Subcontractors who make small precision metal parts in batches want to finish a part in one clamping. They now carry it from a lathe to a mill to a drill press, and lose time and accuracy at every change. They need a five-station rotary transfer machine: a table takes five parts round together, past four machining stations and one place where an operator unloads and loads. Between them the stations must mill, turn, bore, drill and tap.

The machine works in cutting oil and chips, inside a locked enclosure that the buyer provides. The enclosure can carry supply lines from overhead. Controller, drives, chiller and oil pump stand in a separate cabinet. The buyers' halls have a light hoist, so the machine arrives in pieces and is put together on site. If power or air fails, no part may come loose and no tool carriage may fall. A worn part-holding unit must be exchangeable with the table in place.

| Target or limit | Value |
|---|---|
| Machines a year | 25 |
| Part | up to 80 mm across, 60 mm high |
| Part with its holder | 5 kg |
| Vertical tool thrust at each station | 1 kN |
| Turning speed on a 40 mm diameter | at least 250 m/min |
| Threads | M4 |
| Table step | at most 1.2 s |
| Repeat position of an exchanged part holder | 0.02 mm |
| Loading height above the floor | 650 to 950 mm |
| Reach from the machine's front to the part | at most 500 mm |
| Floor space | 2.4 x 2.0 m |
| Height, without overhead lines | 1.6 m |
| Mass | at most 3,000 kg |
| Heaviest single lift | 500 kg |
| Supply | 400 V three-phase, air at 6 bar |
| Buyers' tooling | ER8 and ER16 collets (ISO 15488), C3 polygon shanks |

**Design reasoning**

**What turns, the part or the tool**

Turning settles the layout. If the parts stood still on the table, every turned diameter would need a rotating head with a radial slide of its own. I let the part turn instead. Each of the five places gets a work spindle, and the lathe tools stand still. At 2,500 rpm a 40 mm diameter runs at π x 0.04 x 2,500 = 314 m/min. A cut of 400 N there takes 400 x 0.02 = 8 N·m, which is the rated torque of a frameless motor 133 mm across; the drag of seal and bearings still comes off that. For milling and drilling, a spring-applied ring clamp holds the angle with 84 N·m; 500 N from an 8 mm end mill at the pallet's rim gives 22 N·m.

The spindles sit on a radius of 305 mm, so their centres are 2 x 305 x sin 36° = 359 mm apart. Their 156 mm barrels leave 203 mm between them, where each spindle's valve block and plug fit under the disc.

**A base that the hoist can lift**

One star-shaped casting would be stiff, but it fails the hoist. A hollow arm with 34 mm walls holds about 40 dm³ of iron, or 290 kg, so four in one piece weigh 1,160 kg. Solid arms would weigh nearly 800 kg each and break the total as well. I cast four separate cored arms, each on three levelling feet, and dowel and screw them to a round table housing.

A fifth arm at the loading place would put its bed cover 1,018 mm from the table's axis and the operator 713 mm from the part. A sheet-steel pedestal with a console takes that place, and the reach falls to 402 mm. The pallet's top is 765 mm above the floor.

**Stepping and holding the table**

A cam indexer is proven, but it stops only at its five steps. I also want half steps, to bring the valves and plugs to the service door. A direct torque motor gives both and leaves the middle hollow for cables and air. With an estimated inertia of 23 kg·m², a 72° step in 1 s needs 5 rad/s² and 115 N·m; the motor gives 65 N·m rated and 250 N·m peak. Steps that start at least 3.2 s apart stay within the rating. A crossed roller bearing, 210 x 380 x 40 mm, carries the table.

While the tools cut, a ring clamp holds 800 N·m. Vertical thrust does not turn the table. Side forces of 400, 400 and 500 N at about 0.35 m add up to 455 N·m if all pull the same way.

**Exchanging parts without losing their place**

Each part rides on a pallet. A plain spigot needs play to go in, and that play becomes position error. So six ground 90° teeth on the chuck enter three V-grooves in the pallet, and centre, clock and carry it without play. Ten springs press a piston down with 1,000 N. Its 6° cone drives six pins against a stud under the pallet, which gives about 3.8 kN of pull at a friction of 0.1, still to be tested. A 500 N side load at the top of a 60 mm part tips the pallet with 43 N·m; the pull resists with 3.8 x 34 = 129 N·m.

Lost air leaves the chuck locked. To release it, 6 bar on the 72 mm piston gives 2.4 kN against 1.4 kN of compressed springs. Chuck body and pallet are hardening stainless steel 420, since both are wetted and ground.

**Twelve slides from one set of parts**

All four stations use the same radial, tangential and vertical slides, with strokes of 140, 160 and 120 mm. They share size 20 rails, a 20 x 5 ball screw and a 750 W servo. The servo's 2.39 N·m gives 2.39 x 0.9 x 2π / 0.005 = 2.7 kN, against 1 kN of thrust. The worst guide block is under the radial carriage with a drill at its furthest offset: 250 + 425/0.24 + 125/0.32 = 2.4 kN, against a rating of 17.8 kN.

A motor in line with its screw would fit the limits, but it lengthens every slide. I lay the motor beside the screw and join them with a toothed belt. The price is that the vertical axis's brake acts through that belt.

Bed, saddle and column are iron sand castings: at 100 a year of each, a pattern serves, and the shapes carry draft and machining stock. The carriages are milled. The column has several pairs of holes for its end stops, so that one casting suits heads whose tools hang at different heights. The turning and boring heads take the lowest pair; with stops 15 mm higher, the turning tools would stay 4 mm above the pallet.

**Four heads**

The first head holds a water-cooled 30,000 rpm spindle with an ER16 nose. The second and third carry two C3 units each, for turning and boring. The fourth holds three drilling spindles and a tapping spindle with ER8 noses; the 3.3 mm drills make the M4 core hole. The brackets differ and are needed 25 times a year each, so they are milled from aluminium without patterns. All share four M8 screws on a 104 mm square and two pins.

The tools must pass a part 60 mm high and run out 1 mm beneath it. An end mill that stood 41 mm below its nut would leave 20 mm of a straight side, so mine stands 62 mm. It bends (62/41)³ = 3.5 times as far and so takes lighter cuts. The 12 mm part of the boring bars is 62 mm long too, of carbide, shrunk into a steel shank and for light cuts. Bars 20 mm shorter would stop 18 mm above the pallet's top.

**Covers, lines and service**

Laser-cut lids, dragged covers and wipers close the horizontal slides. A rotomoulded HDPE hood, 5 mm thick, covers each column's drive. Lines for the saddle, column and head come down a cable chain from the enclosure and pass sealing plugs unbroken. Lines for the work spindles rise through a rotary union and slip ring into five ducts in the disc.

Each work spindle is a cartridge that enters the disc from below. At the loading place I take off the chuck, open the console's door and a hatch, pull the plug, tubes and switch lead, undo four M5 screws and lower the cartridge.

Assembly starts with the table drive: housing, motor, clamp, bearing and hub. Then come arms and pedestal, the disc with four cartridges, and the fifth through the hatch. Chucks follow, then at each station the bed, saddle, column and hood, and last the head and cables. Each unit is aligned to a master pallet.

**Check against the brief**

- Volume, 25 a year: the processes suit it; not costed.
- Part, 80 x 60 mm: met if its fixture holds the part 2 mm above the pallet's top, so that the tools can run out 1 mm beneath it and stay 1 mm off the pallet. That takes 61 of the 62 mm that the end mill and the boring bars have. At 2 mm inside their stops, the turning tools, the end mill and the bars come down to 11, 19 and 2 mm below the pallet's top. Milling a side and boring over the whole height take light cuts. The lifted drills clear the part by 7 mm, less any further height of its fixture.
- Part with holder, 5 kg: allowed for in the drives; balance at full speed is to be tested.
- Thrust, 1 kN: met by drive and guides. It pushes the milling and drilling spindles up off their shoulders, so the grip of their clamp and set screws is to be tested, as is stiffness.
- Turning speed: met, 314 m/min. On an 80 mm diameter the rated torque leaves only 200 N of cutting force, less that drag.
- M4 threads: provided for; to be tested.
- Table step: 1 s of motion by calculation, which leaves 0.2 s for the clamp to open and close; to be tested.
- Repeat position, 0.02 mm: to be tested.
- Loading height and reach: met, 765 and 402 mm.
- Space: met, about 2.06 x 1.68 m and 1.37 m high.
- Mass: met by estimate, 2,650 kg.
- Single lift: met by estimate, an arm at 290 kg and the assembled table drive at about as much being the heaviest.
- Supply and tooling: met for 400 V, ER8, ER16 and C3. The ring clamps are rated to open at 6 bar, which leaves nothing for losses; their maker must confirm a lower opening pressure, or other clamps go in.
- Power or air loss: chucks and clamps are closed by springs. The fixtures on the pallets aren't in the model, and must grip the parts without power or air too. The vertical brake's 3.2 N·m holds 4 kN at the screw, but a broken belt would let the slide fall, so that case is missed. A spring-applied brake of the same torque must act on the vertical screw itself; its room at the screw's end has still to be worked out, and may cost height. The model below doesn't have this brake yet, and must not be released until it is in.
- Exchange of a holding unit: met, through the door and hatch.
- Cutting oil and chips: covers, wipers and seals are drawn; how tight they stay has to be tried.

Other compromises remain. Each end stop is one pin on an M8 stud. The drive's peak force on it is 7.16 x 0.9 x 2π / 0.005 = 8.1 kN; whether pin and stud bear that must be worked out before release. They take no rapid: that needs a longer buffer, not yet drawn. Inside the stops, the heads can reach into the next station and all the cutting tools can reach a pallet, so the controller's limits prevent both. Only the 12 mm part of a boring bar can enter a bore, however wide, as the tip stands just 7 mm from the bar's axis.

design.py (build123d, millimetres) builds the pieces and their assembly, and ends with product, the parts list, where each made piece names the folder of its shop programs. Its other words: bodies: what moves as one, the first standing still; joins: how the copies of a body hold; joints: a tree, each at 0 in the pose drawn; stops: copies that meet at the end of a range; couples: gears, screws, belts and cables; followers: pushed along until they touch; springs: their two ends; cables: drawn only; order: each copy with the way it comes from, and how far; show: about six seconds of the product at work; yearly: how many are made in a year; spec: the ratings, loads, sizes and flows of such a product; drives: what moves each axis; tools: tool points with their payload; tolerances: datums, sizes and fits that matter, by piece. Part 1 of 6:

FILE: design.py
"""Five-station CNC rotary transfer machine: an index table with five work spindles and their pallet chucks, four three-axis units and a loading pedestal."""

import functools
import math
from collections import defaultdict, namedtuple
from contextlib import contextmanager
from itertools import product as combinations

from build123d import *


CUT, KEEP = Mode.SUBTRACT, Mode.INTERSECT
UP, DOWN, PLUS_X, MINUS_X, PLUS_Y, MINUS_Y = (0, 0, 1), (0, 0, -1), (1, 0, 0), (-1, 0, 0), (0, 1, 0), (0, -1, 0)


def grid(xs, ys, zs):
    """Every point with one of these x, y and z."""
    return list(combinations(*[v if isinstance(v, (tuple, list)) else (v,) for v in (xs, ys, zs)]))


def both(*values):
    return [sign * v for v in values for sign in (-1, 1)]


def polar(r, angle, z):
    return (r * math.cos(math.radians(angle)), r * math.sin(math.radians(angle)), z)


def ring(d, count, z, start=0):
    return [polar(d / 2, start + 360 * k / count, z) for k in range(count)]


def level(points, z):
    return [(x, y, z) for x, y, _ in points]


def frame(origin, z_dir=UP, x_dir=None):
    return Location(Plane(origin, x_dir=x_dir, z_dir=z_dir))


def seen(points, source, target=Location()):
    """Points of the frame source, in the coordinates of the frame target."""
    return [tuple(round(v, 4) for v in (target.inverse() * source * Pos(p)).position) for p in points]


# ---- Screw holes: ISO 273 medium, and counterbores for ISO 4762 heads
PITCH = {2: 0.4, 3: 0.5, 4: 0.7, 5: 0.8, 6: 1, 8: 1.25, 10: 1.5, 12: 1.75, 20: 2.5}
CLEAR = {3: 3.4, 4: 4.5, 5: 5.5, 6: 6.6, 8: 9, 10: 11, 12: 13.5}
SINK = {4: 8, 5: 10, 6: 11, 8: 15, 10: 18, 12: 20}
DOWEL, DOWEL_DEEP = 8, 12  # ISO 2338 m6 in reamed holes
DIAMOND_LAND, DIAMOND_WAIST = 0.15, 0.8  # a diamond pin's land and narrow width, as shares of its diameter
DIAMOND_GRIP, DIAMOND_PLAY = 0.02, 0.02  # its shank's interference, and the play over its lands
EDGE_BREAK, NOOK = 0.3, 25  # of the cut edges that a hand meets; the longest edge of a bend's relief, which no brush reaches
CORNER, DEEP_CORNER = 7.5, 9.5  # inside corners that end mills of 14 and 18 leave

# ---- Layout. A station's frame has x outward from the table's axis and y along the rim.
STATIONS = {1: 198, 2: 126, 3: 54, 4: -18}
LOADING, CHUCKS = -90, 5
STEP = 360 / CHUCKS

# ---- Arm
ARM_X, ARM_Y, ARM_FOOT, ARM_TOP = (170, 748), (-133, 214), 2, 586
ARM_SLOPE = ((140, ARM_TOP), (ARM_Y[1], 506))  # y, z of the chip slope
ARM_NOSE, ARM_NOSE_R = 140, 40  # the 45 degree corner that clears the next arm
ARM_LIP_X, ARM_LIP_Z = 765, 474
ARM_WALL, ARM_ROOF, ARM_PARTING = 34, 45, 40
ARM_WINDOW, ARM_WINDOW_Z, ARM_PORT, ARM_PORT_Z = 240, (78, 425), 60, 330  # service window and cable port
ARM_COVER_Y, ARM_COVER_Z, ARM_COVER_T, ARM_COVER_X = (-116, 200), (38, 465), 3, 741
ARM_COVER_SCREWS = grid(ARM_COVER_X + ARM_COVER_T, (-102, 186), (55, 186, 317, 448)) + grid(ARM_COVER_X + ARM_COVER_T, 42, (55, 448))
ARM_TOOLING, TOOLING_SINK = grid(230, both(40), 0) + grid((297, 520, 605, 695), both(75), 0), (20, 8)  # for the screws that hold it on the mill
ARM_EYE = (412, 66, ARM_TOP)  # M12 for a lifting eye
ARM_CABLE_HOLE, CABLE_HOLE = (ARM_LIP_X, -70, 510), 25
FEET, FOOT_D, FOOT_RECESS = grid(660, (-45, 125), 0) + [(330, 20, 0)], 60, 14  # each arm stands on three levelling feet
ARM_ANCHOR, ANCHOR_D = (590, 40, ARM_FOOT), 18  # for an M16 floor anchor

# ---- Index table
TABLE_D, TABLE_TOP, TABLE_RIM = 800, 707, 70
DISC_T, DISC_RIM_T, DISC_ROOM_D, DISC_ROOM_Z = 45, 12, 470, 678  # the disc's underside
DUCTS, DUCT_W, DUCT_DEEP = (45, 112.5, 180, 247.5, 315), 21, 10  # for two cables and a tube each, midway between the hub's screws
DUCT_R, GAPS = (45, 135, 185, 206), [STEP * (k + 0.5) for k in range(CHUCKS)]  # a duct's start, two knees and end: it comes out between two work spindles
DUCT_COVER_D, DUCT_COVER_Z = (300, 390), DISC_ROOM_Z - 2  # it closes the ducts over the fixed bearing ring
DUCT_COVER_SCREWS = ring(350, 2 * CHUCKS, DUCT_COVER_Z, STEP / 4)
PAD, PAD_Z = ((250, 372), (-88, 62)), 665  # milled under the disc in each gap, for a work spindle's valves and the next one's socket
DISC_EYE, BRIDGE, BRIDGE_SCREWS = 110, (20, 160, 10), grid(0, both(68), TABLE_TOP + 10)  # the lines go into the ducts through this eye; the bar across it holds the cap
RING_D, RING_T, RING_Z = 794, 2, (590, 636)
RING_SCREWS_Z = 598  # behind the beds
CAP_D, CAP_FLAT_D, CAP_RIM, CAP_H, CAP_T, CAP_R = 320, 244, 9, 26, 2, 4
CAP_SEAL_D, CAP_SEAL_CORD, CAP_SEAL_Z = 300, 16, 5  # drawn free: cap and disc squeeze it by a third
HOUSING_D, HOUSING_TOP, HOUSING_BOSS_D, HOUSING_BOSS_TOP, HOUSING_BORE, HOUSING_LUG = 760, 609, 416, 645, 176, 60
HOUSING_FACE_D, HOUSING_LUGS = 430, (*STATIONS.values(), LOADING - 24, LOADING + 24)  # outside this the top is faced, 4 under the work spindles
HOUSING_NOTCH = (221, 102, 20)  # from x, half width, corner: a work spindle comes down through it at the loading place
SEAT_PLAY = 0.25  # of the stator's seat
PILOT_PLAY = 0.02  # of the ground seats of bearing, ring clamp, disc and work spindles
HOUSING_ARM_SCREWS = grid((250, 345), (-85, 85), HOUSING_TOP - 12)  # in a station's frame
HOUSING_DOWELS, HOUSING_DOWEL, HOUSING_DOWEL_DEEP = [(255, -55, ARM_TOP), (345, 50, ARM_TOP)], 12, 15  # they locate each arm
HOUSING_PEDESTAL_SCREWS = grid(320, both(118), HOUSING_TOP - 9)
HOUSING_TOOLING = ring(600, CHUCKS, ARM_TOP, LOADING)[1:] + ring(680, CHUCKS, ARM_TOP, LOADING + STEP / 2)
BEARING_D, BEARING_OD, BEARING_B, BEARING_Z = 210, 380, 40, 630  # crossed roller bearing
BEARING_PITCH, BEARING_ROLLER, BEARING_SINK = 297.3, 16, 13
BEARING_SCREWS = ring(350, 16, BEARING_Z + BEARING_B - BEARING_SINK, 11.25)
DISC_SCREWS = ring(240, 16, TABLE_TOP, 11.25)  # under the cap
CLAMP_D, CLAMP_OD, CLAMP_H, CLAMP_Z = 200, 318, 22, 606  # ring clamp
CLAMP_SCREWS = ring(298, 8, CLAMP_Z + 15, 22.5)
CLAMP_PORT_TURN, CLAMP_PORT_WAY, CLAMP_NOTCH = LOADING + 22.5, 16, (20, 25)  # the fitting's way through the housing, and the tube's through the column's top
CLAMP_PORT = polar(130, CLAMP_PORT_TURN, CLAMP_Z)  # the clamp's tapped air port
STATOR_OD, STATOR_D, STATOR_L, STATOR_TOP = 230, 172, 110, 589  # torque motor
ROTOR_OD, ROTOR_D, ROTOR_Z = 170, 140, (489, 579)
STATOR_SCREWS = ring(206, 8, STATOR_TOP + 10, 22.5)
CENTRE_OD, CENTRE_D, CENTRE_PORTS = 298, 238, (75, 110, 145, 180)  # the column under the table and its cable holes
CENTRE_FOOT = 10  # it hangs clear of the floor, so that only the arms are levelled
CENTRE_WINDOW = (both(72), (225, 465), 20)  # the encoder and the union come out through it
CENTRE_SCREWS = ring(270, 8, ARM_TOP + 11)
HUB_FLANGE_D, HUB_TOP, HUB_SHOULDER_D, HUB_STUB_D, HUB_END, HUB_BORE = 276, 682, 160, 60, 373, 45
DISC_DOWEL, DISC_DOWEL_D, DISC_DOWEL_DEEP = (90, 0, HUB_TOP), 10, 15  # it clocks the disc on the hub
STUB_GUIDE_D = HUB_STUB_D + 0.6  # the encoder plate guides the hub's stub before the rotor's magnets enter the stator
ENCODER_PLATE_T, ENCODER_D, ENCODER_L = 12, 110, 42
ENCODER_TOP = STATOR_TOP - STATOR_L - ENCODER_PLATE_T
ENCODER_SCREWS, MOTOR_LEAD = ring(126, 4, ENCODER_TOP - 6, 45), polar(96, LOADING, ENCODER_TOP)
ENCODER_SET = (HUB_STUB_D / 2 - 0.01, 0, ENCODER_TOP - ENCODER_L - 5)  # the set screw of its collar
UNION_STAY, UNION_D, UNION_SPIGOT, UNION_Z = (0, 80), 90, 24, (200, 362)  # air union and slip ring: torque stay, body, spigot in the hub
UNION_SETS = [polar(HUB_BORE / 2 - 0.02, a, HUB_END + UNION_SPIGOT / 2) for a in (LOADING - 45, LOADING + 45)]  # the tips of the set screws that hold its spigot

# ---- Work spindle, with z = 0 on the table. Its shaft is the chuck's air cylinder. Only its dark bearing cover is seen.
CHUCK_R, NOSE_D, NOSE_TOP, FOOT_RING_D, FOOT_RING_TOP = 305, 130, 0, 129.8, 4.5
BARREL_D, BARREL_Z, BARREL_SHOULDER_D, NOSE_SEAL_Z = 156, (-68, DISC_ROOM_Z - TABLE_TOP), 107, -18
SEAT_MOUTH_D, SEAT_LEAD_IN = 132, 30  # a cone leads the housing's O-ring into the disc
POT_D, WORK_BEARING_OD, WORK_BEARING_B, WORK_NUT_D, WORK_PITCH = 90, 115, 13, 100, 2  # two bearings 71818 back to back, and their nut
WORK_BEARING_TOP, NIP, SPACER_T = -1, 0.03, 2  # the spacer under the outer rings is ground to suit their widths, so that the cover's spigot nips them
WORK_BEARING_GRIP, WORK_SEAT_BAND = 0.004, 0.005  # the shaft is ground to suit the bores of each pair: a tighter seat would add to their preload
WORK_BEARING_Z = [WORK_BEARING_TOP - k * WORK_BEARING_B for k in (1, 2)]
SPACER_Z, SPIGOT_D = WORK_BEARING_Z[1] - SPACER_T, WORK_BEARING_OD - 0.1
POT_COLLAR_D, WORK_SEAL_D, POT_BORE, POT_FLOOR, POT_WELL_D = 96, 106, 72, -33, 60  # a well lets the air under a piston that lies on the floor
SEAL_RING_D, SEAL_RING_Z = 92, (0.5, 4.8)  # the lip seal runs on a hard ring, which can be pulled off the collar and renewed
WORK_STATOR_OD, WORK_ROTOR_OD, WORK_ROTOR_D, WORK_MOTOR_Z = 133, 104, 86, (-67, -37)  # frameless torque motor
WORK_TORQUE, WORK_PEAK, WORK_RPM = 8, 20, 2500  # a turning cut of 400 N, and 310 m/min, on a diameter of 40
WORK_CLAMP_D, WORK_CLAMP_OD, WORK_CLAMP_Z = 60, 155, (BARREL_Z[0] - 15, BARREL_Z[0])  # it holds 84 N m; the end mill gives 22 at the pallet's rim
BOTTOM_TOP, POT_END = WORK_CLAMP_Z[0], WORK_CLAMP_Z[0] + 1
SCALE_D, SCALE_OD, SCALE_Z, READER_OD, READER_TOP = 22, 50, (-76.5, -73.5), 48, -77.5  # ring encoder in the shaft's end
BOTTOM_Z, PINTLE_D, PINTLE_TOP = -94, 20, POT_FLOOR - 1  # the bottom cover's pintle brings two air ways and the piston's switch into the shaft
PINTLE_SEAL, PINTLE_SEALS_Z, PURGE_Z = (15.1, 2.2), (-50, -40), -45  # a seal's bore and width; the purge air passes between the two
RELEASE_TURN, PURGE_TURN, PORT_Z, PORT_THREAD, PORT_DEEP, PORT_WAY = 50, 140, -88.5, 8, 9, 6.8
WORK_CLAMP_PORT = polar(WORK_CLAMP_OD / 2, 95, sum(WORK_CLAMP_Z) / 2)
PINTLE_WAY, PINTLE_WAYS_R, PLUG_DEEP, PURGE_OUTLET_D = 4.2, 4, 6.5, 3.5  # a set screw plugs the end of the purge way
LEAD_TURN, LEAD_NOTCH, READER_LEAD_R, READER_LEAD_D = 275, (12, 10), 17, 6  # the ways out for the leads of motor, encoder and switch
PISTON_SWITCH = (4, 25)  # it trips when the piston sinks 2.5 past its drawn place: no pallet, or a worn lock
PURGE_RISER = (39.5, 0)  # up the shaft's wall, to the springs' room
BARREL_HOLES, FOOT_RING_SCREWS = ring(144, 8, BOTTOM_Z + 6, 27.5), ring(122, 6, FOOT_RING_TOP)
BARREL_SCREWS, BOTTOM_SCREWS, BOTTOM_DOWELS = BARREL_HOLES[::2], BARREL_HOLES[1::4], BARREL_HOLES[3::4]  # four go into the disc; two, with two dowels, hold clamp and cover on the barrel
BOTTOM_DOWEL, BOTTOM_DOWEL_DEEP = 5, 8
WORK_VALVES = ((-65, 25), (135, 175), (-80, PAD_Z - TABLE_TOP))  # each spindle's own valves, beside it under the disc
WORK_VALVE_SCREWS, WORK_VALVE_PORTS = grid((-55, 15), 160, -75), grid((15, -12, -55), WORK_VALVES[1][0], -74)  # the outlets to release, clamp and purge
WORK_SOCKET_AT = Pos(288, 28, PAD_Z) * Rot(Z=20) * frame((0, 0, 0), DOWN, PLUS_X)  # in a gap's frame, with x along the cable
WORK_SOCKET_D, WORK_SOCKET_L, WORK_SOCKET_H, WORK_SOCKET_SCREWS = 20, 30, 12, grid(-15, both(15.5), 2)

# ---- Chuck and pallet
CHUCK_D, CHUCK_TOP_D, CHUCK_FOOT, CHUCK_SHOULDER, CHUCK_H = 132, 112, 5, 25, 33
NECK_D, NECK_BORE, NECK_END, PILOT_Z, DECK_Z = 50, 46, -12, 2, 28  # the body's underside
TOOTH_COUNT, TOOTH_D, TOOTH_H, TOOTH_BASE = 6, (52, 78), 3, 8  # ground teeth of 90 degrees centre, clock and carry the pallet without play
NOZZLES = [p for k in range(TOOTH_COUNT) for p in seen([(30, 2.5, DECK_Z)], Rot(Z=360 * k / TOOTH_COUNT))]
NOZZLE_D = 1.2  # one in a flank of each tooth: they blow the seat clean, and the pressure behind them tells whether the pallet is down
SLEEVE_D, SLEEVE_BORE, SLEEVE_SPIGOT, SLEEVE_END, STUD_D = 28.5, 18.4, 26, 8, 18  # the stud floats in the sleeve
LOCK_PINS, LOCK_Z, LOCK_D, LOCK_TIP_R, LOCK_TIP_D = 6, 14, 7, 7.2, 3  # each pin's 90 degree nose lies along the stud's flank: 900 N on a line, 2.2 GPa
LOCK_HEAD_D, LOCK_HEAD_R, LOCK_APEX_R, LOCK_DOME = 8, 15, 16.4, 12  # the head keeps the pin in the sleeve, and its dome rides on the piston's cone
LOCK_HOLES, LOCK_PLAY = ring(SLEEVE_D, LOCK_PINS, LOCK_Z), 0.06  # reamed through
SPRING_WIRE, SPRING_OD, SPRING_POCKET = 1.5, 9, 9.5  # ten springs give 1000 N, which the cone makes 3.8 kN of pull
SPRING_SEATS = [polar(30, a, PILOT_Z) for a in range(0, 360, 30) if a % 180 != 90]  # in a dry room between the piston's two seals
AIR_BAR = 6  # the air lifts the piston with 2.4 kN against 1.4 kN
PISTON_Z, PISTON_FLOOR, PISTON_TOP, PISTON_STROKE, PISTON_SEALS_Z = (-29, -19), 0, 20.5, 7, (-24, -4)  # the pins are free after 5.7
DRAIN_D, CUP_DRAIN_D, CUP_DRAINS, BODY_DRAINS = 4, 3.5, ring(43, 6, PISTON_FLOOR + 2), ring(CHUCK_D, 2, 8, 90)  # the open lock empties onto the table
CHUCK_SCREWS = ring(80, 4, 26, 45)  # under the pallet
PALLET_D, PALLET_FOOT, PALLET_TOP, PALLET_RECESS_D, PALLET_RECESS, PALLET_SEAT = 88, CHUCK_H + 0.5, 58, 42, 4, 44
PALLET_HOLES = ring(31, 2, PALLET_TOP - PALLET_RECESS)  # for the fixture's dowels
PALLET_APEX = CHUCK_H + TOOTH_BASE / 2  # three V-grooves run right across, so that the wheel runs out at both ends
SKIRT_D, SKIRT_TOP = 84, 39  # a ring, pressed on after grinding, closes their ends
PALLET_PIN, PIN_DEEP, PIN_HOLE, PIN_HOLE_DEEP, PIN_SINK = [(0, 35, CHUCK_H)], 10, 7, 8, 10  # a loose key: the pallet goes on one way only

# ---- Loading pedestal
PEDESTAL_X, PEDESTAL_W, PEDESTAL_H, PEDESTAL_T, PEDESTAL_R = (216, 412), 275, 574, 3, 4
CONSOLE = [(398, 574), (705, 574), (705, 375), (607, 270), (470, 258), (470, 0)]  # x, z of its outer face
PANEL_T, PANEL_W, PANEL_TOP, PANEL_LOW = 1.5, 261, 557, (4, 250)
UPPER_STUDS, LOWER_STUDS = grid(CONSOLE[1][0], both(90), (410, 530)), grid(CONSOLE[-1][0], both(90), (50, 200))
PEDESTAL_WINDOW = (220, 30, 550)  # in its back: width, from z, to z
HATCH, HATCH_COVER = ((225, 386), both(100)), ((220, 394), both(118))  # in its top, under the work spindle at the loading place
HATCH_SEAL_T, HATCH_SEAL_Z, DOOR_T = 2, PEDESTAL_H - 1.7, 2  # the seal is drawn free: the cover squeezes it by 0.3
HATCH_SCREWS = grid((245, 360), both(109), HATCH_SEAL_Z - DOOR_T)
DOORWAY, DOOR_LAP, DOOR_SCREWS = ((445, 665), (390, 540)), 16, grid((437, 673), -DOOR_T, (400, 530))  # x, z in the console's far side, where a work spindle comes out
SOCKET_PLATE, SOCKET_PLATE_AT = (150, 440, 6), frame((328, -PEDESTAL_W / 2, 270), MINUS_Y, PLUS_X)  # on the far side
SOCKET_PLATE_STUDS = grid(both(67), (-210, 0, 210), SOCKET_PLATE[2])
PEDESTAL_EARTH = frame((288, PEDESTAL_T - PEDESTAL_W / 2, 525), PLUS_Y, DOWN)
EARTH_TERMINAL, PLATE_EARTH = frame((250, -PEDESTAL_W / 2, 525), MINUS_Y, DOWN), frame((-30, 160, 0), DOWN, PLUS_Y)  # outside, for the cabinet's earth wire; inside the socket plate
SOCKETS = [((44, 14)[k % 2], 180 - 24 * k, SOCKET_PLATE[2]) for k in range(11)]  # one for each motor and one for the signals, where the plugs clear the next arm
SIGNALS = len(STATIONS)  # the socket for the signals is of a smaller kind, which no motor's plug fits
MOTOR_SOCKETS, AIR_INLET = SOCKETS[:SIGNALS] + SOCKETS[SIGNALS + 1 :], (-30, 130, SOCKET_PLATE[2])
SOCKET_THREAD, SIGNAL_THREAD, SOCKET_PITCH, VALVES_Y, VALVE_SCREWS = 25, 20, 1.5, -160, 24
PEDESTAL_BOARD_AT = frame((-28, 20, SOCKET_PLATE[2]), DOWN, PLUS_Y)
BOARD, BOARD_HOLES, BOARD_POST = (72, 52, 1.6), grid(both(31), both(21), 0), 12
BOARD_IN, BOARD_OUT = (32, 0), [(-32, 9), (-32, -9)]  # where the wires enter its terminals

# ---- The parts that all twelve slides share. A slide's frame lies on its screw, in the nut's housing: x toward the driven end, z toward the carriage.
RAIL_L, RAIL_W, RAIL_H, RAIL_WAIST, RAIL_PITCH, RAIL_SEAT, RAIL_SHOULDER = 340, 20, 17.5, 14.6, 60, 4, 3  # size 20 profile rail
RAIL_HOLES = [RAIL_PITCH * (k - 2.5) for k in range(6)]
BLOCK_L, BLOCK_STEEL_L, BLOCK_W, BLOCK_GAP, BLOCK_H, BLOCK_HOLES = 77.5, 50.5, 44, 4.6, 30, (36, 32)  # its guide block
DECK, FLOOR = RAIL_SEAT + BLOCK_H, -32  # a carriage's underside; the seat of the bearing blocks
SCREW_D, LEAD, SCREW_L, JOURNAL_D, JOURNAL_L, SCREW_END_D, SCREW_END = 20, 5, 310, 15, 35, 12, 79  # ball screw
NUT_D, NUT_L, NUT_FLANGE_D, NUT_FLANGE, NUT_FLATS = 36, 51, 58, 10, 44  # its DIN 69051 nut
NUT_HOLES = [polar(23.5, a, 0) for a in (0, 45, 135, 180, 225, 315)]
NUT_HOUSING = (40, 71, -24)  # length, width, underside
NUT_HOUSING_SCREWS = grid(both(12), both(27), DECK + 10)
NUT_HOUSING_WAYS = grid(NUT_HOUSING[0] / 2, both(8), 28)  # for the oil lines of the far guide blocks
MANIFOLD, MANIFOLD_SCREWS = ((37, 49), both(28), (20, DECK)), grid(43, both(20), DECK + 10)  # it meters oil to the nut and the four blocks
DATUM = 3  # a carriage's shoulder, against which the blocks of one rail are pushed
THRUST_D, THRUST_B, THRUST_HOLES = 60, 25, ring(46, 3, 0, 90)  # flanged 60 degree bearing 15 x 60 x 25
FIXED_BLOCK, FIXED_W, FIXED_TOP, FIXED_SCREWS = (15, 40), 110, 33, grid(27.5, both(43), 6)  # from the screw's shoulder
FLOAT_BLOCK, FLOAT_W, FLOAT_TOP, FLOAT_SCREWS = (-18, 2), 70, 22, grid(-8, both(25), 8)  # from its far shoulder
FLOAT_D, FLOAT_B, FLOAT_PLAY, LOCK_NUT_WAY = 32, 9, 0.3, 34  # bearing 6002
BELT_C, BELT_W, BELT_PITCH, TEETH = 190, 15, 5, 30  # HTD 5M belt from the motor beside the screw
MOTOR_PLATE_T, MOTOR_PLATE_SQUARE, BELT_TAKE_UP = 10, 25, 4
MOTOR_W, MOTOR_PILOT, MOTOR_HOLES, MOTOR_SHAFT, MOTOR_L, BRAKE_L = 80, 70, ring(90, 4, 0, 45), 19, 135, 40  # servo flange 80
PULLEY_Z, PULLEY_L, PULLEY_HUB_L, PULLEY_FACE, PULLEY_RIM = FIXED_BLOCK[1] + MOTOR_PLATE_T + 1, 28, 8, 17, 1.5
KEY_Z, KEY_L = PULLEY_Z + 11, 20
STOP_D, STOP_H, STOP_Y, STOP_STUD = 16, 18, 34, 12  # steel stop pins in polyurethane sleeves
STOP_COLLAR_D, STOP_COLLAR_H = 18, 7  # each stands on a steel collar, which passes under the nut's housing
MOTOR_TORQUE, MOTOR_PEAK, MOTOR_RPM = 2.39, 7.16, 4000

Slide = namedtuple("Slide", "at travel shoulder gauge blocks rail_x motor block_seat")
SLIDES = {
    "Y": Slide(frame((697, 0, 644), UP, PLUS_X), (-70, 70), 190, 80, 60, 0, MINUS_Y, DECK + 11),
    "X": Slide(frame((660, 0, 782), UP, MINUS_Y), (-80, 80), 136, 80, 41, 0, PLUS_Y, DECK + 11),
    "Z": Slide(frame((537, 0, 1043), MINUS_X, UP), (-50, 70), 139, 58, 41, -20, DOWN, DECK + 5),
}
Z_DROP = {1: 12, 2: 60, 3: 60, 4: 0}  # each head's stops take the pair of holes in the column that brings its tools down to the pallet

# ---- Bed and saddle with their covers, each in its slide's frame
WALL_TOP, TRAY_WALL, CHANNEL_W, CAST_STOCK = 56, 12, 124, 3
LID_T, LID_SINK, COVER_T, COVER_RISE, WIPER_W, WIPER_TONGUE, GUIDE_W = 3, 6.8, 1.5, 2.5, 8, 5, 7.5
GUIDE_PLAY, WIPER_PRESS = 0.6, 0.3  # beside each wall; how far a lip is drawn into what it wipes
GUIDE_GRIP, GUIDE_SCREW, GUIDE_SCREW_Y = 5.5, 2, 2.8  # the cover's edge in a guide's groove; one set screw through both lets the guide grow
COVER_STOP = (4, 6)  # a middle cover's stop studs
NECK_W, PAD_W = 210, 176  # a carriage's width under and above its top cover
Tray = namedtuple("Tray", "x half base neck pad pad_top lid_from lid_screws mid top")
TRAYS = {
    "Y": Tray((-229, 229), 136, -45, 103, (-103, 58), 91, 175, (213, 223), 235, 194),
    "X": Tray((-220, 175), 125, -47, 60, (-60, 60), 66, 142, (158, 168), 190, 151),
}
X_CARRIAGE_END, X_CARRIAGE_PLATE = 80, 51  # its plate passes under the lids
SADDLE_CHAMFER = 10
BED_SCREWS, BED_DOWELS = grid((-202, -117, 0), both(108), -8), grid(-160, both(108), TRAYS["Y"].base)
SADDLE_SCREWS = grid(both(76), (-23, 45), FLOOR - 4) + grid(both(44), -46, FLOOR - 4)
SADDLE_DOWELS = grid(0, (-40, 45), TRAYS["X"].base)
OIL_HOLE_Y, OIL_HOLE_X = (-48, 48, FLOOR), (-60, TRAYS["X"].half, -17)  # the oil lines' ways in the saddle

# ---- Covers of the belts and motors, in a station's frame
SHEET, SHEET_R = 2, 2
BED_Z, BED_HALF, SADDLE_Z, SADDLE_X, SADDLE_HALF = 599, TRAYS["Y"].half, 735, (535, 785), 220
LID_Z = {"Y": 697, "X": 835}
BED_X, END_CAP_X, BELT_COVER_X = (468, 926), 431, 1018
Y_MOTOR_COVER = (765, -247, 688)  # front, side, top
SPACER_SCREWS = grid(452, both(70), BED_Z + SHEET) + grid((942, 968), both(85), BED_Z + SHEET)
Y_POSTS, Y_CABLE_HOLE = grid((800, 890), -143, BED_Z + SHEET), (807, -BELT_C, BED_Z)
X_MOTOR_PLAN = [(898, -220), (918, -220), (937, -112), (937, 112), (918, 220), (SADDLE_X[1] + 0.5, 220)]
X_MOTOR_TOP, X_FLOOR_FROM = 832, 758
X_FLOOR_SCREWS = grid(770, (-150, -50, 50, 190), SADDLE_Z - SHEET)
X_CABLE_SLOT, SADDLE_EARTH = (810, 30, 54, 6), Pos(820, 170, SADDLE_Z)  # the slot under the hood: x, length, width, radius
SADDLE_BOARD_AT, OILER_AT, OILER_SCREWS = frame((870, 72, SADDLE_Z - SHEET), UP, PLUS_Y), (880, 12, SADDLE_Z), 25
CHAIN_AT, CHAIN_BASE, CHAIN_NECK, CHAIN_WAY = (882, 162, X_MOTOR_TOP), (74, 80, 7), (70, 76, 40), (56, 62, 8)
CHAIN_SCREWS, CHAIN_PIVOT, CHAIN_PITCH, CHAIN_BEND = [(-21, -24, CHAIN_WAY[2]), (21, 24, CHAIN_WAY[2])], 33, 38, 13.5
CHAIN_COLLAR, CHAIN_BODY, CHAIN_BEVEL = (78, 84, 16), (68, 66), 5
TRANSIT_D, CHAIN_DRAIN = 46, (0, CHAIN_NECK[1] / 2, CHAIN_WAY[2] + 3)  # the lines run on unbroken through a sealing plug
Lead = namedtuple("Lead", "d chain roof")  # its diameter, and its holes in the plugs of the chain's flange and of the roof
LEADS = {
    "X motor": Lead(10, polar(16.5, 0, 0), None), "earth": Lead(4, polar(16.5, 120, 0), None), "24 V": Lead(6, polar(16.5, 80, 0), None),
    "oil": Lead(4, polar(16.5, 40, 0), (3, 21)), "Z motor": Lead(10, polar(16.5, 160, 0), (7, 6)), "brake": Lead(4, None, (8, 15)),
    "spindle 1": Lead(12, (-3.5, 0, 0), (-6.5, -18)), "spindle 2": Lead(9, polar(16.5, 280, 0), (-6.5, -5.5)), "spindle 3": Lead(9, polar(16.5, 240, 0), (-6.5, 5)),
    "tapper": Lead(8, polar(16.5, 200, 0), (-6.5, 15)), "tapper's encoder": Lead(6, polar(16.5, 320, 0), (7, -4)),
    "water in": Lead(6, (6, -4, 0), (7, -20)), "water out": Lead(6, (6, 4, 0), (7, -12)),
}
X_POSTS = grid(797, both(70), SADDLE_Z) + level(seen(CHAIN_SCREWS, Pos(CHAIN_AT)), SADDLE_Z)
POST_L = {"Y": Y_MOTOR_COVER[2] - BED_Z - 2 * SHEET, "X": X_MOTOR_TOP - SADDLE_Z - SHEET}

# ---- Column, Z slide and hood; the column is in a station's frame
COLUMN_Z, COLUMN_FRONT, COLUMN_BACK, COLUMN_W, COLUMN_WEB = (848, 1220), 530, (748, 647), 156, 593
COLUMN_WALL, COLUMN_FOOT, COLUMN_CHANNEL, COLUMN_LEDGE = 24, 25, 88, (782, 861)
COLUMN_SCREWS = [(x, y, COLUMN_Z[0] + COLUMN_FOOT - (x - COLUMN_WEB) * math.tan(math.radians(1))) for x in (618, 718) for y in both(33)]  # on the foot's draft
COLUMN_SINK, COLUMN_DOWELS = 22.4, grid((605, 735), 0, COLUMN_Z[0])
COLUMN_CABLE_HOLE = (COLUMN_WEB, -30, 1130)  # for the oil line
CONDUIT_AT, CONDUIT_D, CONDUIT_X, CONDUIT_SLOT = (-26, 953), 28, (488, 600), 32  # y, z of the steel tube that takes a head's lines past the ball screw and through a slot in the web
CARRIER_T, CARRIER_X, CARRIER_Y, CARRIER_BRIDGE = 6, (497, 786), (84, 110, 124), 752
CARRIER_SCREWS = grid(768, both(20, 55), COLUMN_LEDGE[1] + CARRIER_T)
HOOD_FRONT, HOOD_BACK, HOOD_HALF, HOOD_FRONT_HALF, HOOD_CREASE = 482, 833, 131, 116, 578
HOOD_RIM, HOOD_SKIRT, HOOD_FRONT_TOP, HOOD_BACK_TOP, HOOD_BOW = 867, (803, 841), 1339, (742, 1375), 900
HOOD_R, HOOD_T, WINDOW_W, WINDOW_TOP = 15, 5, 132, 1182
HOOD_SCREWS, HOOD_PINS = grid(507, both(94), HOOD_RIM), grid(770, both(106), HOOD_RIM)  # two screws from below hold it on two pins
SKIRT_GAP = (790, 824, 112)  # the cables' way under the skirt
APRON_X, APRON_HALF, APRON_FOOT = 524, 101, 742
APRON_SPACER, APRON_NOTCH = 10, 510  # the Z slide passes over it and through its notch
APRON_TOP = COLUMN_LEDGE[1] - APRON_SPACER
APRON_GUIDE, APRON_GUIDE_Z = (8, 12), (780, 840)  # the green strip along each of its edges
APRON_GUIDES = [Pos(0, y, 0) for y in both(APRON_HALF - APRON_GUIDE[1] / 2)]
APRON_GUIDE_SCREWS = grid(APRON_X, 0, (790, 820))  # from behind
SLIDE_HALF, SLIDE_X, SLIDE_FACE, SLIDE_BACK_HALF, SLIDE_BACK = 61, (-111, 65), 74, 83, 44
SLIDE_KEYWAY = (-30, 20, 4)  # across the face: where, width, depth
SHIELD_HALF, SHIELD_X, LOW_SHIELD_X = 82, (-268, 209), (-223, 257)  # the low one is for the slides that work lower
SHIELD_SCREWS = grid(both(41), both(73), SLIDE_BACK + SHEET)  # behind the hood

# ---- Heads. A head's frame lies on the Z slide's face, in the middle of its four screws, with x toward the table.
HEAD_AT = frame((463, 0, 1005), UP, MINUS_X)
HEAD_SCREWS, HEAD_DOWELS, HEAD_TOP = grid(20, both(52), both(52)), grid(0, 0, (43, -39)), 103
HEAD_SINK = 22  # the screws' seats in the two brackets
HEAD_CABLE_HOLE, HEAD_CABLE_D = seen([(HEAD_AT.position.X, *CONDUIT_AT)], Location(), HEAD_AT)[0], 25
MILL_SIDE = [(0, HEAD_TOP), (13, HEAD_TOP), (47, 64), (47, 26), (81, -2), (222, -2), (222, -107), (23, -107), (0, -81)]
MILL_NOSE, MILL_AXIS, MILL_SLIT, MILL_WEB = ((180, SLIDE_HALF), (222, 24)), 158, 3, 14
MILL_POCKET = [(20, -90), (97, -90), (97, -17), (76, -17), (20, 29)]
MILL_POCKET_END, MILL_POCKET_LEAN = 127, 29
MILL_CLAMP_SCREWS = grid(212, 14, (-22, -54.5, -87))  # on the far side
SPINDLE_D, SPINDLE_COLLAR_D, SPINDLE_CAP_D, SPINDLE_Z = 100, 104, 92, (-107, 112, 135, 243)
SPINDLE_NOSE, MILL_TIP = -137, -199  # the end mill stands 62 below its nut, to pass a part 60 high
SPINDLE_SEAT_D, SPINDLE_SEAM = 90, 150  # the spindle's shoulder stands on the bracket
SPINDLE_PORTS = [Rot(Z=turn) * Pos(0, 0, 16) for turn in (105, 135)]  # of its water jacket
# The tools of the second and third heads stand still: they turn and bore the work that its spindle spins.
PLANER_SIDE = [(0, 100), (15, 100), (54, -6), (54, -141), (0, -141)]
PLANER_SEATS, PLANER_JACKS = [frame((16, y, -116), PLUS_X, PLUS_Y) for y in both(36)], grid(54, both(39), 2)
SLOTTER_SIDE = [(0, HEAD_TOP), (27, HEAD_TOP), (134, 31), (134, -22), (75, -22), (29, -66), (0, -66)]
SLOTTER_SEATS, SLOTTER_LOBE = [frame((96, y, 18), DOWN, PLUS_Y) for y in both(36)], (98, 32, 36)  # a lobe's centre and radius
SLOTTER_GRIP = (102, 0, 52)  # a hole in the slope, for a lifting pin
UNIT_W, UNIT_L, UNIT_ARCH, UNIT_RING, COUPLING_D = 50, 40, 5, 8, 32  # clamping unit for a polygon shank C3, which is drawn round
UNIT_SCREWS = grid(both(18), both(18), UNIT_L - 6)
DRILL_SIDE = [(0, HEAD_TOP), (28, HEAD_TOP), (28, -95), (229, -95), (229, -175), (76, -175), (0, -127)]
DRILL_PLAN = [(0, SLIDE_HALF), (76, SLIDE_HALF), (100, 69), (207, 85), (229, 63), (229, -63), (207, -85), (100, -85), (76, -SLIDE_HALF), (0, -SLIDE_HALF)]
DRILL_DECK, DRILL_FOOT, DRILL_ROOT_R, SHANK_D = DRILL_SIDE[2][1], DRILL_SIDE[4][1], 15, 50
SMALL_SPINDLES = [(191, 45, 37), (191, -45, -90), (114, -45, -130)]  # x, y, turn
TAPPER, TAPPER_TURN, DRILL_FLARE = (114, 36), -9, 8.5  # the near side of the block flares by that angle
DRILL_SET_Z, STUB_TURN = (-118, -148), 53
SMALL_D, SMALL_CAP_D, SMALL_Z, SMALL_STUBS = 68, 70, (-107, 117, 127, 159), ((0, 83), (STUB_TURN, 25))  # z from the bracket's deck
STUB_D, STUB_REACH, STUB_PORT = 18, 59, 48
TAPPER_Z, TAPPER_W, TAPPER_GEAR_W, TAPPER_PLUGS = (40, 82, 238, 185), 55, 62, grid(both(18), 46, 205)  # z from the bracket's deck
SPINDLE_PLUG, SPINDLE_PLUG_H = (164, 17, SPINDLE_Z[3]), 22
END_MILL, DRILL, TAP = (8, 100, 0), (3.3, 49, 0.6), (4.5, 63, 1.5)  # shank, length, point; the drill makes the tap's core hole
Collet = namedtuple("Collet", "d length front thread pitch mouth nut nose")  # ISO 15488; from its face: the front cone, the shaft's mouth, the nut's length; the nut's small end
ER8, ER16 = Collet(8.5, 13.5, 2, 10, 0.75, 5, 13.5, 12), Collet(17, 27.5, 4, 22, 1.5, 9, 18, 16)
COLLET_TAPER, COLLET_FRONT, SHRINK, NUT_GAP = 8, 30, 0.012, 0.5  # the nut bears on the collet and stays off the shaft's shoulder
MILL_SHAFT_D, SMALL_SHAFT_D, NOSE_CONE = 30, 20, 14
SMALL_NOSE, DRILL_TIP, TAPPER_NOSE, TAP_TIP = -117, -144, -100, -137  # z from the bracket's deck
Insert, INSERT_ANGLE = namedtuple("Insert", "tip side thick"), 55  # ISO 1832 shape D, with 7 degrees of clearance; its tip from a clamping unit's seat
TURNING_INSERT, BORING_INSERT = Insert((0, -27, 97), 11.6, 4), Insert((0, -7, 152), 7.75, 2.4)
BORING_BAR = (12, 90)  # diameter, and the face of its shank; 62 stands out, to pass a part 60 high

# ---- Bought parts
POST_THREAD, FOOT_STEM, FITTING_L, AIR_TUBE, OIL_TUBE = 14, 65, 14, 6, 4
RAIL_SCREW_SEAT, BLOCK_THREADS, CIRCLIP_D = 9, grid(both(BLOCK_HOLES[0] / 2), both(BLOCK_HOLES[1] / 2), BLOCK_H), 14.3
PULLEY_D, PULLEY_HUB_D, KEYS = 46.6, 33, {SCREW_END_D: (4, 1.5), MOTOR_SHAFT: (6, 2.5)}  # DIN 6885 keys: width, height over the shaft
MOTOR_FLANGE, ENCODER_CAP, MOTOR_PLUG = 8, 30, {"Y": 90, "X": 0, "Z": 180}  # the way each motor's lead leaves
WASHER, SPACER, LUG, LUG_BARREL = (6.4, 12, 1.6), (5.3, 10), (5.3, 9.5, 0.8), (4, 7, 18)  # bore, outside, thickness; the barrel's diameter, from, to
INLET_THREAD, INLET_L = (14, 1), 20


# ======== Features ========
STAND, HANG = (Align.CENTER, Align.CENTER, Align.MIN), (Align.CENTER, Align.CENTER, Align.MAX)


def block(x, y, z, mode=Mode.ADD):
    """A box between the two values of each of x, y and z."""
    with Locations((min(x), min(y), min(z))):
        Box(abs(x[1] - x[0]), abs(y[1] - y[0]), abs(z[1] - z[0]), align=Align.MIN, mode=mode)


def rod(d, z0, z1, mode=Mode.ADD):
    with Locations((0, 0, min(z0, z1))):
        Cylinder(d / 2, abs(z1 - z0), align=STAND, mode=mode)


def outline(points, radius=0, corners=None):
    """A polygon, with all its corners rounded, or those of the given numbers."""
    with BuildSketch() as sketch:
        Polygon(*points, align=None)
        if radius:
            spots = [Vector(points[k]) for k in corners or range(len(points))]
            fillet([v for v in sketch.vertices() if any((Vector(v) - p).length < 1e-6 for p in spots)], radius)
    return sketch.sketch


def oblong(x, y, radius=0):
    return outline([(x[0], y[0]), (x[1], y[0]), (x[1], y[1]), (x[0], y[1])], radius)


def slab(sketch, axis, a, b, mode=Mode.ADD):
    """Extrudes a sketch along an axis from a to b; it is drawn in the two other axes, in their order."""
    plane, way = {"X": (Plane.YZ.offset(a), PLUS_X), "Y": (Plane.XZ.offset(-a), PLUS_Y), "Z": (Plane.XY.offset(a), UP)}[axis]
    extrude(plane * sketch, amount=abs(b - a), dir=Vector(way) * math.copysign(1, b - a), mode=mode)


def turned(profile, mode=Mode.ADD):
    """Revolves a closed list of (diameter, z) about z."""
    revolve(Plane.XZ * outline([(d / 2, z) for d, z in profile]), Axis.Z, mode=mode)


def at(points, way):
    return Locations(*[Plane(p, z_dir=way) for p in points])


def drill(points, way, d, depth, rise=0):
    """Holes from points on a face that looks along way; rise clears what stands over them."""
    with at(points, way), Locations((0, 0, rise)):
        Cylinder(d / 2, depth + rise, align=HANG, mode=CUT)


def tap(points, way, m, depth):
    """Blind threads, drilled three pitches deeper."""
    drill(points, way, m, depth)
    drill(points, way, round(m - PITCH[m] + 0.01, 1), depth + 3 * PITCH[m])


def counterbore(seats, way, m, depth, rise, d=None):
    """Screw holes from the seats of the heads."""
    drill(seats, way, CLEAR[m], depth)
    drill(seats, way, d or SINK[m], 0, rise)


def pointed_holes(points, way, d, depth):
    """Holes that end in the drill's point."""
    drill(points, way, d, depth)
    with at(points, way), Locations((0, 0, -depth)):
        Cone(0, d / 2, 0.3 * d, align=HANG, mode=CUT)


def tooling_holes(points, way, depth):
    """Holes with a drilled seat, in which the screws that hold a casting on the mill lie under the face to be cut."""
    drill(points, way, CLEAR[6], depth)
    pointed_holes(points, way, *TOOLING_SINK)


def sand_pocket(x, y, floor, top, draft=1.5, corner=10, root=4):
    """A pocket as the sand leaves it: x and y at its floor, drafted and rounded."""
    grow = (top - floor) * math.tan(math.radians(draft))
    with BuildPart() as pocket:
        mouth = oblong((x[0] - grow, x[1] + grow), (y[0] - grow, y[1] + grow), corner + grow)
        extrude(Plane.XY.offset(top) * mouth, amount=-(top - floor), taper=draft)
        fillet(pocket.edges().group_by(Axis.Z)[0], root)
    return pocket.part


def folded(points, t, r):
    """The section of a bent sheet: one face follows the points, and the metal lies to their left."""
    outer = [Vector(p) for p in points]
    ways = [(b - a).normalized() for a, b in zip(outer, outer[1:])]
    lefts = [Vector(-w.Y, w.X) for w in (ways[0], *ways, ways[-1])]
    inner = [p + (m + n) * (t / (1 + m.dot(n))) for p, m, n in zip(outer, lefts, lefts[1:])]
    with BuildSketch() as sketch:
        Polygon(*outer, *reversed(inner), align=None)
        for k in range(1, len(outer) - 1):
            left = ways[k - 1].cross(ways[k]).Z > 0
            for spot, radius in sorted([(outer[k], r + t * left), (inner[k], r + t * (not left))], key=lambda c: c[1]):
                fillet(sketch.vertices().sort_by_distance(spot)[0], radius)
    return sketch.sketch


def flange(a, b, z, to_z, wings=(0, 0)):
    """Bends a wall up or down to to_z from the edge a-b of a sheet whose outer face lies at z; it stands to the right of that edge. Wings lengthen it past the bend."""
    a, b, up, bend = Vector(*a, z), Vector(*b, z), math.copysign(1, to_z - z), SHEET + SHEET_R
    along = (b - a).normalized()
    out = along.cross(Vector(UP))
    rise = Vector(0, 0, up)
    revolve(Face(Wire.make_polygon([a, b, b + rise * SHEET, a + rise * SHEET])), Axis(a + rise * bend, -along * up), 90)
    root = [p + out * bend + rise * bend for p in (a - along * wings[0], b + along * wings[1])]
    top = [p + rise * (abs(to_z - z) - bend) for p in reversed(root)]
    extrude(Face(Wire.make_polygon(root + top)), amount=SHEET, dir=-out)

def break_edges(sheet, over, size):
    """Chamfers the edges of a sheet's outline and windows that are over so long; size 0 leaves them as the laser cuts them"""
    normals = defaultdict(list)
    for face in sheet.faces():
        for edge in face.edges().filter_by(lambda e: not e.is_closed and e.length > over + 0.001):
            normals[edge].append(face.normal_at(edge @ 0.5))
    if size:
        chamfer([edge for edge, (a, b) in normals.items() if abs(a.dot(b)) < 0.1], size)


def bolt_holes(name, drop=0):
    """The screw places of a slide, in its frame: rails, guide blocks, fixed and floating bearing block, and stops."""
    s = SLIDES[name]
    rails = grid([s.rail_x + x for x in RAIL_HOLES], both(s.gauge), RAIL_SEAT)
    blocks = [(x + dx, y + dy, s.block_seat) for x, y, _ in grid(both(s.blocks), both(s.gauge), 0) for dx, dy, _ in grid(both(BLOCK_HOLES[0] / 2), both(BLOCK_HOLES[1] / 2), 0)]
    fixed, floating = seen(FIXED_SCREWS, Pos(s.shoulder, 0, 0)), seen(FLOAT_SCREWS, Pos(s.shoulder - SCREW_L, 0, 0))
    reach = (NUT_HOUSING[0] + STOP_D) / 2
    return rails, blocks, fixed, floating, grid((s.travel[0] - drop - reach, s.travel[1] - drop + reach), STOP_Y, FLOOR)


def station_points(points, name):
    return seen(points, SLIDES[name].at)


def slide_points(points, name, source=Location()):
    return seen(points, source, SLIDES[name].at)


# ======== Base ========
def arm_casting(stock=0):
    """The arm's outside as it leaves the sand, with stock on the foot, the top and the end."""
    x, z, lip = (ARM_X[0], ARM_X[1] + stock), (ARM_FOOT - stock, ARM_TOP + stock), (ARM_LIP_X + stock, ARM_LIP_Z - stock)
    side = Plane.XZ.offset(-ARM_PARTING) * outline([(x[0], z[0]), (x[1], z[0]), (x[1], lip[1]), lip, (lip[0], z[1]), (x[0], z[1])])
    with BuildPart() as arm:
        extrude(side, amount=ARM_PARTING - ARM_Y[0], taper=1)
        extrude(side, amount=ARM_PARTING - ARM_Y[1], taper=1)
        (y0, z0), (y1, z1) = ARM_SLOPE
        slab(outline([(2 * y0 - y1, 2 * z0 - z1), (2 * y1 - y0, 2 * z1 - z0), (2 * y1 - y0, 2 * z0 - z1)]), "X", 0, 1000, CUT)
        nose = [(100, ARM_Y[0] - 9), (800, ARM_Y[0] - 9), (800, ARM_Y[1]), (ARM_X[0] + ARM_NOSE, ARM_Y[1]), (100, ARM_Y[1] - ARM_NOSE - ARM_X[0] + 100)]
        slab(outline(nose, ARM_NOSE_R, [3]), "Z", -50, 650, KEEP)
    return arm.part


def arm_core(prints=0):
    """The room inside the arm, with its window and its cable port"""
    x, y, z = (ARM_X[0] + ARM_WALL, ARM_X[1] - ARM_WALL), (ARM_Y[0] + ARM_WALL, ARM_Y[1] - ARM_WALL), (ARM_FOOT + ARM_WALL, ARM_TOP - ARM_ROOF)
    nose = ARM_NOSE - 20
    with BuildPart() as core:
        slab(outline([(x[0], y[0]), (x[1], y[0]), (x[1], y[1]), (x[0] + nose, y[1]), (x[0], y[1] - nose)]), "Z", *z)
        slab(outline([(y[0], z[0]), (y[1], z[0]), (y[1], z[1] - 45), (y[1] - 42, z[1]), (y[0], z[1])]), "X", *x, KEEP)
        fillet(core.edges(), 12)
        slab(oblong((ARM_PARTING - ARM_WINDOW / 2, ARM_PARTING + ARM_WINDOW / 2), ARM_WINDOW_Z, 25), "X", x[1] - 30, ARM_X[1] + 10 + prints)
        with at([(x[0] + 40, ARM_PARTING, ARM_PORT_Z)], MINUS_X):
            Cylinder(ARM_PORT / 2, ARM_WALL + 45 + prints, align=STAND)
    return core.part


def make_arm():
    with BuildPart() as arm:
        add(arm_casting(2 * CAST_STOCK))
        slab(outline([(0, ARM_FOOT), (ARM_X[1], ARM_FOOT), (ARM_X[1], ARM_LIP_Z), (ARM_LIP_X, ARM_LIP_Z), (ARM_LIP_X, ARM_TOP), (0, ARM_TOP)]), "Y", -300, 300, KEEP)
        add(arm_core(), mode=CUT)
        slab(oblong(ARM_COVER_Y, ARM_COVER_Z, 10), "X", ARM_COVER_X, ARM_X[1], CUT)
        tap([(ARM_COVER_X, y, z) for _, y, z in ARM_COVER_SCREWS], PLUS_X, 8, 15)
        tap(level(HOUSING_ARM_SCREWS + station_points(BED_SCREWS, "Y") + [ARM_EYE], ARM_TOP), UP, 12, 25)
        drill(level(station_points(BED_DOWELS, "Y"), ARM_TOP), UP, DOWEL, DOWEL_DEEP)
        drill(HOUSING_DOWELS, UP, HOUSING_DOWEL, HOUSING_DOWEL_DEEP)
        drill([ARM_ANCHOR], DOWN, ANCHOR_D, ARM_WALL + 1)
        drill([ARM_CABLE_HOLE], PLUS_X, CABLE_HOLE, 65)
        drill(level(FEET, ARM_FOOT), DOWN, FOOT_D + 6, FOOT_RECESS - ARM_FOOT)
        drill(level(FEET, ARM_FOOT), DOWN, 20, ARM_WALL + 1)
        tooling_holes(level(ARM_TOOLING, ARM_TOP), UP, ARM_ROOF + 5)
        drill(level(ARM_TOOLING, ARM_FOOT), DOWN, CLEAR[6], ARM_WALL + 5)
    return arm.part


def make_arm_cover(edge=EDGE_BREAK):
    with BuildPart() as cover:
        slab(oblong((ARM_COVER_Y[0] + 2, ARM_COVER_Y[1] - 2), (ARM_COVER_Z[0] + 2, ARM_COVER_Z[1] - 2), 8), "X", ARM_COVER_X, ARM_COVER_X + ARM_COVER_T)
        drill(ARM_COVER_SCREWS, PLUS_X, CLEAR[8], ARM_COVER_T)
        break_edges(cover, ARM_COVER_T, edge)
    return cover.part


def clamp_notch():
    return Rot(Z=CLAMP_PORT_TURN) * oblong((CENTRE_D / 2 - 10, CENTRE_OD / 2 + 10), both(CLAMP_NOTCH[0] / 2))


def make_centre_column():
    with BuildPart() as column:
        rod(CENTRE_OD, CENTRE_FOOT, ARM_TOP)
        rod(CENTRE_D, 0, ARM_TOP, CUT)
        tap(level(CENTRE_SCREWS, ARM_TOP), UP, 8, 17)
        slab(oblong(*CENTRE_WINDOW), "Y", 0, -CENTRE_OD / 2, CUT)
        drill(grid(0, -CENTRE_OD / 2, CENTRE_PORTS), MINUS_Y, CABLE_HOLE, 40)
        slab(clamp_notch(), "Z", ARM_TOP - CLAMP_NOTCH[1], ARM_TOP, CUT)
    return column.part


def housing_casting(stock):
    """The table housing as it leaves the sand: a plate with six lugs, a notch and a boss"""
    (start, half, corner), top = HOUSING_NOTCH, HOUSING_TOP + stock
    with BuildPart() as housing:
        with BuildSketch(Plane.XY.offset(ARM_TOP - stock)):
            Circle(HOUSING_D / 2)
            with Locations(*[Rot(Z=angle) * Pos(RING_D / 2 - RING_T + stock - 30, 0, 0) for angle in HOUSING_LUGS]):
                RectangleRounded(60, HOUSING_LUG, 8)
            add(Rot(Z=LOADING) * oblong((start, HOUSING_D), both(half), corner), mode=CUT)
        extrude(amount=top - ARM_TOP + stock, taper=1.5)
        turned([(0, top), (HOUSING_BOSS_D + 10, top), (HOUSING_BOSS_D + 2, top + 4), (HOUSING_BOSS_D, HOUSING_BOSS_TOP), (0, HOUSING_BOSS_TOP)])
        clamp, bore = CLAMP_OD - 2 * stock, HOUSING_BORE - 2 * stock
        turned([(0, ARM_TOP - stock), (bore - 2, ARM_TOP - stock), (bore, CLAMP_Z + stock), (clamp - 8, CLAMP_Z + stock), (clamp - 2, CLAMP_Z + stock + 3), (clamp, HOUSING_BOSS_TOP), (0, HOUSING_BOSS_TOP)], CUT)
    return housing.part


def make_table_housing():
    with BuildPart() as housing:
        add(housing_casting(CAST_STOCK + 1))
        rod(RING_D - 2 * RING_T - 0.2, ARM_TOP, HOUSING_BOSS_TOP, KEEP)
        add(make_sleeve(HOUSING_FACE_D, RING_D, HOUSING_TOP, HOUSING_BOSS_TOP), mode=CUT)
        rod(BEARING_OD + PILOT_PLAY, BEARING_Z, HOUSING_BOSS_TOP, CUT)
        rod(CLAMP_OD + PILOT_PLAY, CLAMP_Z, BEARING_Z, CUT)
        rod(HOUSING_BORE, ARM_TOP, CLAMP_Z, CUT)
        rod(STATOR_OD + SEAT_PLAY, ARM_TOP, STATOR_TOP, CUT)
        tap(level(BEARING_SCREWS, BEARING_Z), UP, 12, 26)
        tap(level(CLAMP_SCREWS, CLAMP_Z), UP, 6, 12)
        counterbore(STATOR_SCREWS, UP, 6, 10, 7)
        counterbore(CENTRE_SCREWS, UP, 8, 11, 9)
        for angle in STATIONS.values():
            counterbore(seen(HOUSING_ARM_SCREWS, Rot(Z=angle)), UP, 12, 18, 12)
            drill(seen(HOUSING_DOWELS, Rot(Z=angle)), DOWN, HOUSING_DOWEL, HOUSING_TOP - ARM_TOP)
            tap([polar(RING_D / 2 - RING_T, angle, RING_SCREWS_Z)], polar(1, angle, 0), 5, 12)
        counterbore(seen(HOUSING_PEDESTAL_SCREWS, Rot(Z=LOADING)), UP, 8, 18, 12)
        drill([CLAMP_PORT], UP, CLAMP_PORT_WAY, CLAMP_Z - ARM_TOP)
        tooling_holes(HOUSING_TOOLING, DOWN, HOUSING_TOP - ARM_TOP)
    return housing.part


def make_lower_ring():
    with BuildPart() as band:
        rod(RING_D, *RING_Z)
        rod(RING_D - 2 * RING_T, *RING_Z, CUT)
        chamfer(band.edges().filter_by(GeomType.CIRCLE), EDGE_BREAK)
        for angle in STATIONS.values():
            drill([polar(RING_D / 2, angle, RING_SCREWS_Z)], polar(1, angle, 0), CLEAR[5], 5)
    return band.part


# ======== Table ========
ENCODER_SEAT, ROTOR_SEAT, BEARING_SEAT, DISC_SEAT = HUB_STUB_D - 0.02, ROTOR_D + 0.1, BEARING_D - 0.03, HUB_FLANGE_D - PILOT_PLAY  # ground, with the clamp's seat; the rotor is shrunk on
HUB_SIDE = [  # diameter, z from the lower end up
    (HUB_STUB_D - 2, HUB_END), (ENCODER_SEAT, HUB_END + 1), (ENCODER_SEAT, ROTOR_Z[0] - 4), (ROTOR_D - 2, ROTOR_Z[0] - 4),
    (ROTOR_SEAT, ROTOR_Z[0] - 3), (ROTOR_SEAT, ROTOR_Z[1]), (HUB_SHOULDER_D, ROTOR_Z[1]), (HUB_SHOULDER_D, CLAMP_Z + 1),
    (CLAMP_D - 2, CLAMP_Z + 1), (CLAMP_D, CLAMP_Z + 2), (CLAMP_D, BEARING_Z + 1), (BEARING_D - 2, BEARING_Z + 1), (BEARING_SEAT, BEARING_Z + 2),
    (BEARING_SEAT, BEARING_Z + BEARING_B), (DISC_SEAT, BEARING_Z + BEARING_B), (DISC_SEAT, HUB_TOP - 1), (HUB_FLANGE_D - 2, HUB_TOP)]
HUB_MOUTH = [(HUB_BORE + 28, HUB_TOP), (HUB_BORE, HUB_TOP - 14)]  # the cables and air tubes bend out through it
HUB_DOWELS = seen([DISC_DOWEL], Rot(Z=LOADING))


def make_hub():
    with BuildPart() as hub:
        turned(HUB_SIDE + HUB_MOUTH + [(HUB_BORE, HUB_END)])
        for x, y, z in UNION_SETS:
            drill([(x, y, z)], (x, y, 0), 6, 1, HUB_STUB_D / 2)
        drill(level(DISC_SCREWS, HUB_TOP), UP, CLEAR[12], HUB_TOP - BEARING_Z - BEARING_B)
        drill(HUB_DOWELS, UP, DISC_DOWEL_D, DISC_DOWEL_DEEP)
    return hub.part


def make_encoder_plate():
    top = ENCODER_TOP + ENCODER_PLATE_T
    with BuildPart() as plate:
        rod(STATOR_OD, ENCODER_TOP, top)
        rod(STUB_GUIDE_D, ENCODER_TOP, top, CUT)
        drill(level(STATOR_SCREWS, top), UP, CLEAR[6], ENCODER_PLATE_T)
        drill(level(ENCODER_SCREWS, top), UP, 5, ENCODER_PLATE_T)
        drill(level([MOTOR_LEAD], top), UP, 14, ENCODER_PLATE_T)
        counterbore([(*UNION_STAY, ENCODER_TOP + 6)], UP, 5, 6, 6)
    return plate.part


def disc_casting(stock):
    """The disc as it leaves the sand; its rim keeps one degree of draft"""
    foot, under, lean = TABLE_TOP - TABLE_RIM - stock, TABLE_TOP - DISC_T, 2 * math.tan(math.radians(1))
    rim = TABLE_D - 2 * DISC_RIM_T
    section = [(0, TABLE_TOP + stock), (TABLE_D + lean * stock, TABLE_TOP + stock), (TABLE_D - lean * (TABLE_RIM + stock), foot), (rim, foot), (rim - 2, under),
               (DISC_ROOM_D + 2, under), (DISC_ROOM_D, DISC_ROOM_Z - stock), (0, DISC_ROOM_Z - stock)]
    with BuildPart() as disc:
        revolve(Plane.XZ * outline([(d / 2, z) for d, z in section], 4, [3, 4, 5, 6]), Axis.Z)
    return disc.part


def duct_line(k):
    """The middle of a duct, from the disc's eye outward."""
    return [Vector(polar(r, angle, 0)) for r, angle in zip(DUCT_R, (DUCTS[k], DUCTS[k], GAPS[k], GAPS[k]))]


def ducts():
    """The ways of the work spindles' cables and air tubes"""
    with BuildSketch() as sketch:
        for line in map(duct_line, range(CHUCKS)):
            for a, b in zip(line, line[1:]):
                SlotCenterPoint((a + b) / 2, b, DUCT_W)
    return sketch.sketch


def pads():
    with BuildSketch() as sketch:
        for angle in GAPS:
            add(Rot(Z=angle) * oblong(*PAD, DEEP_CORNER))
    return sketch.sketch


SEATS = [Rot(Z=STEP * k) * Pos(CHUCK_R, 0, TABLE_TOP) for k in range(CHUCKS)]
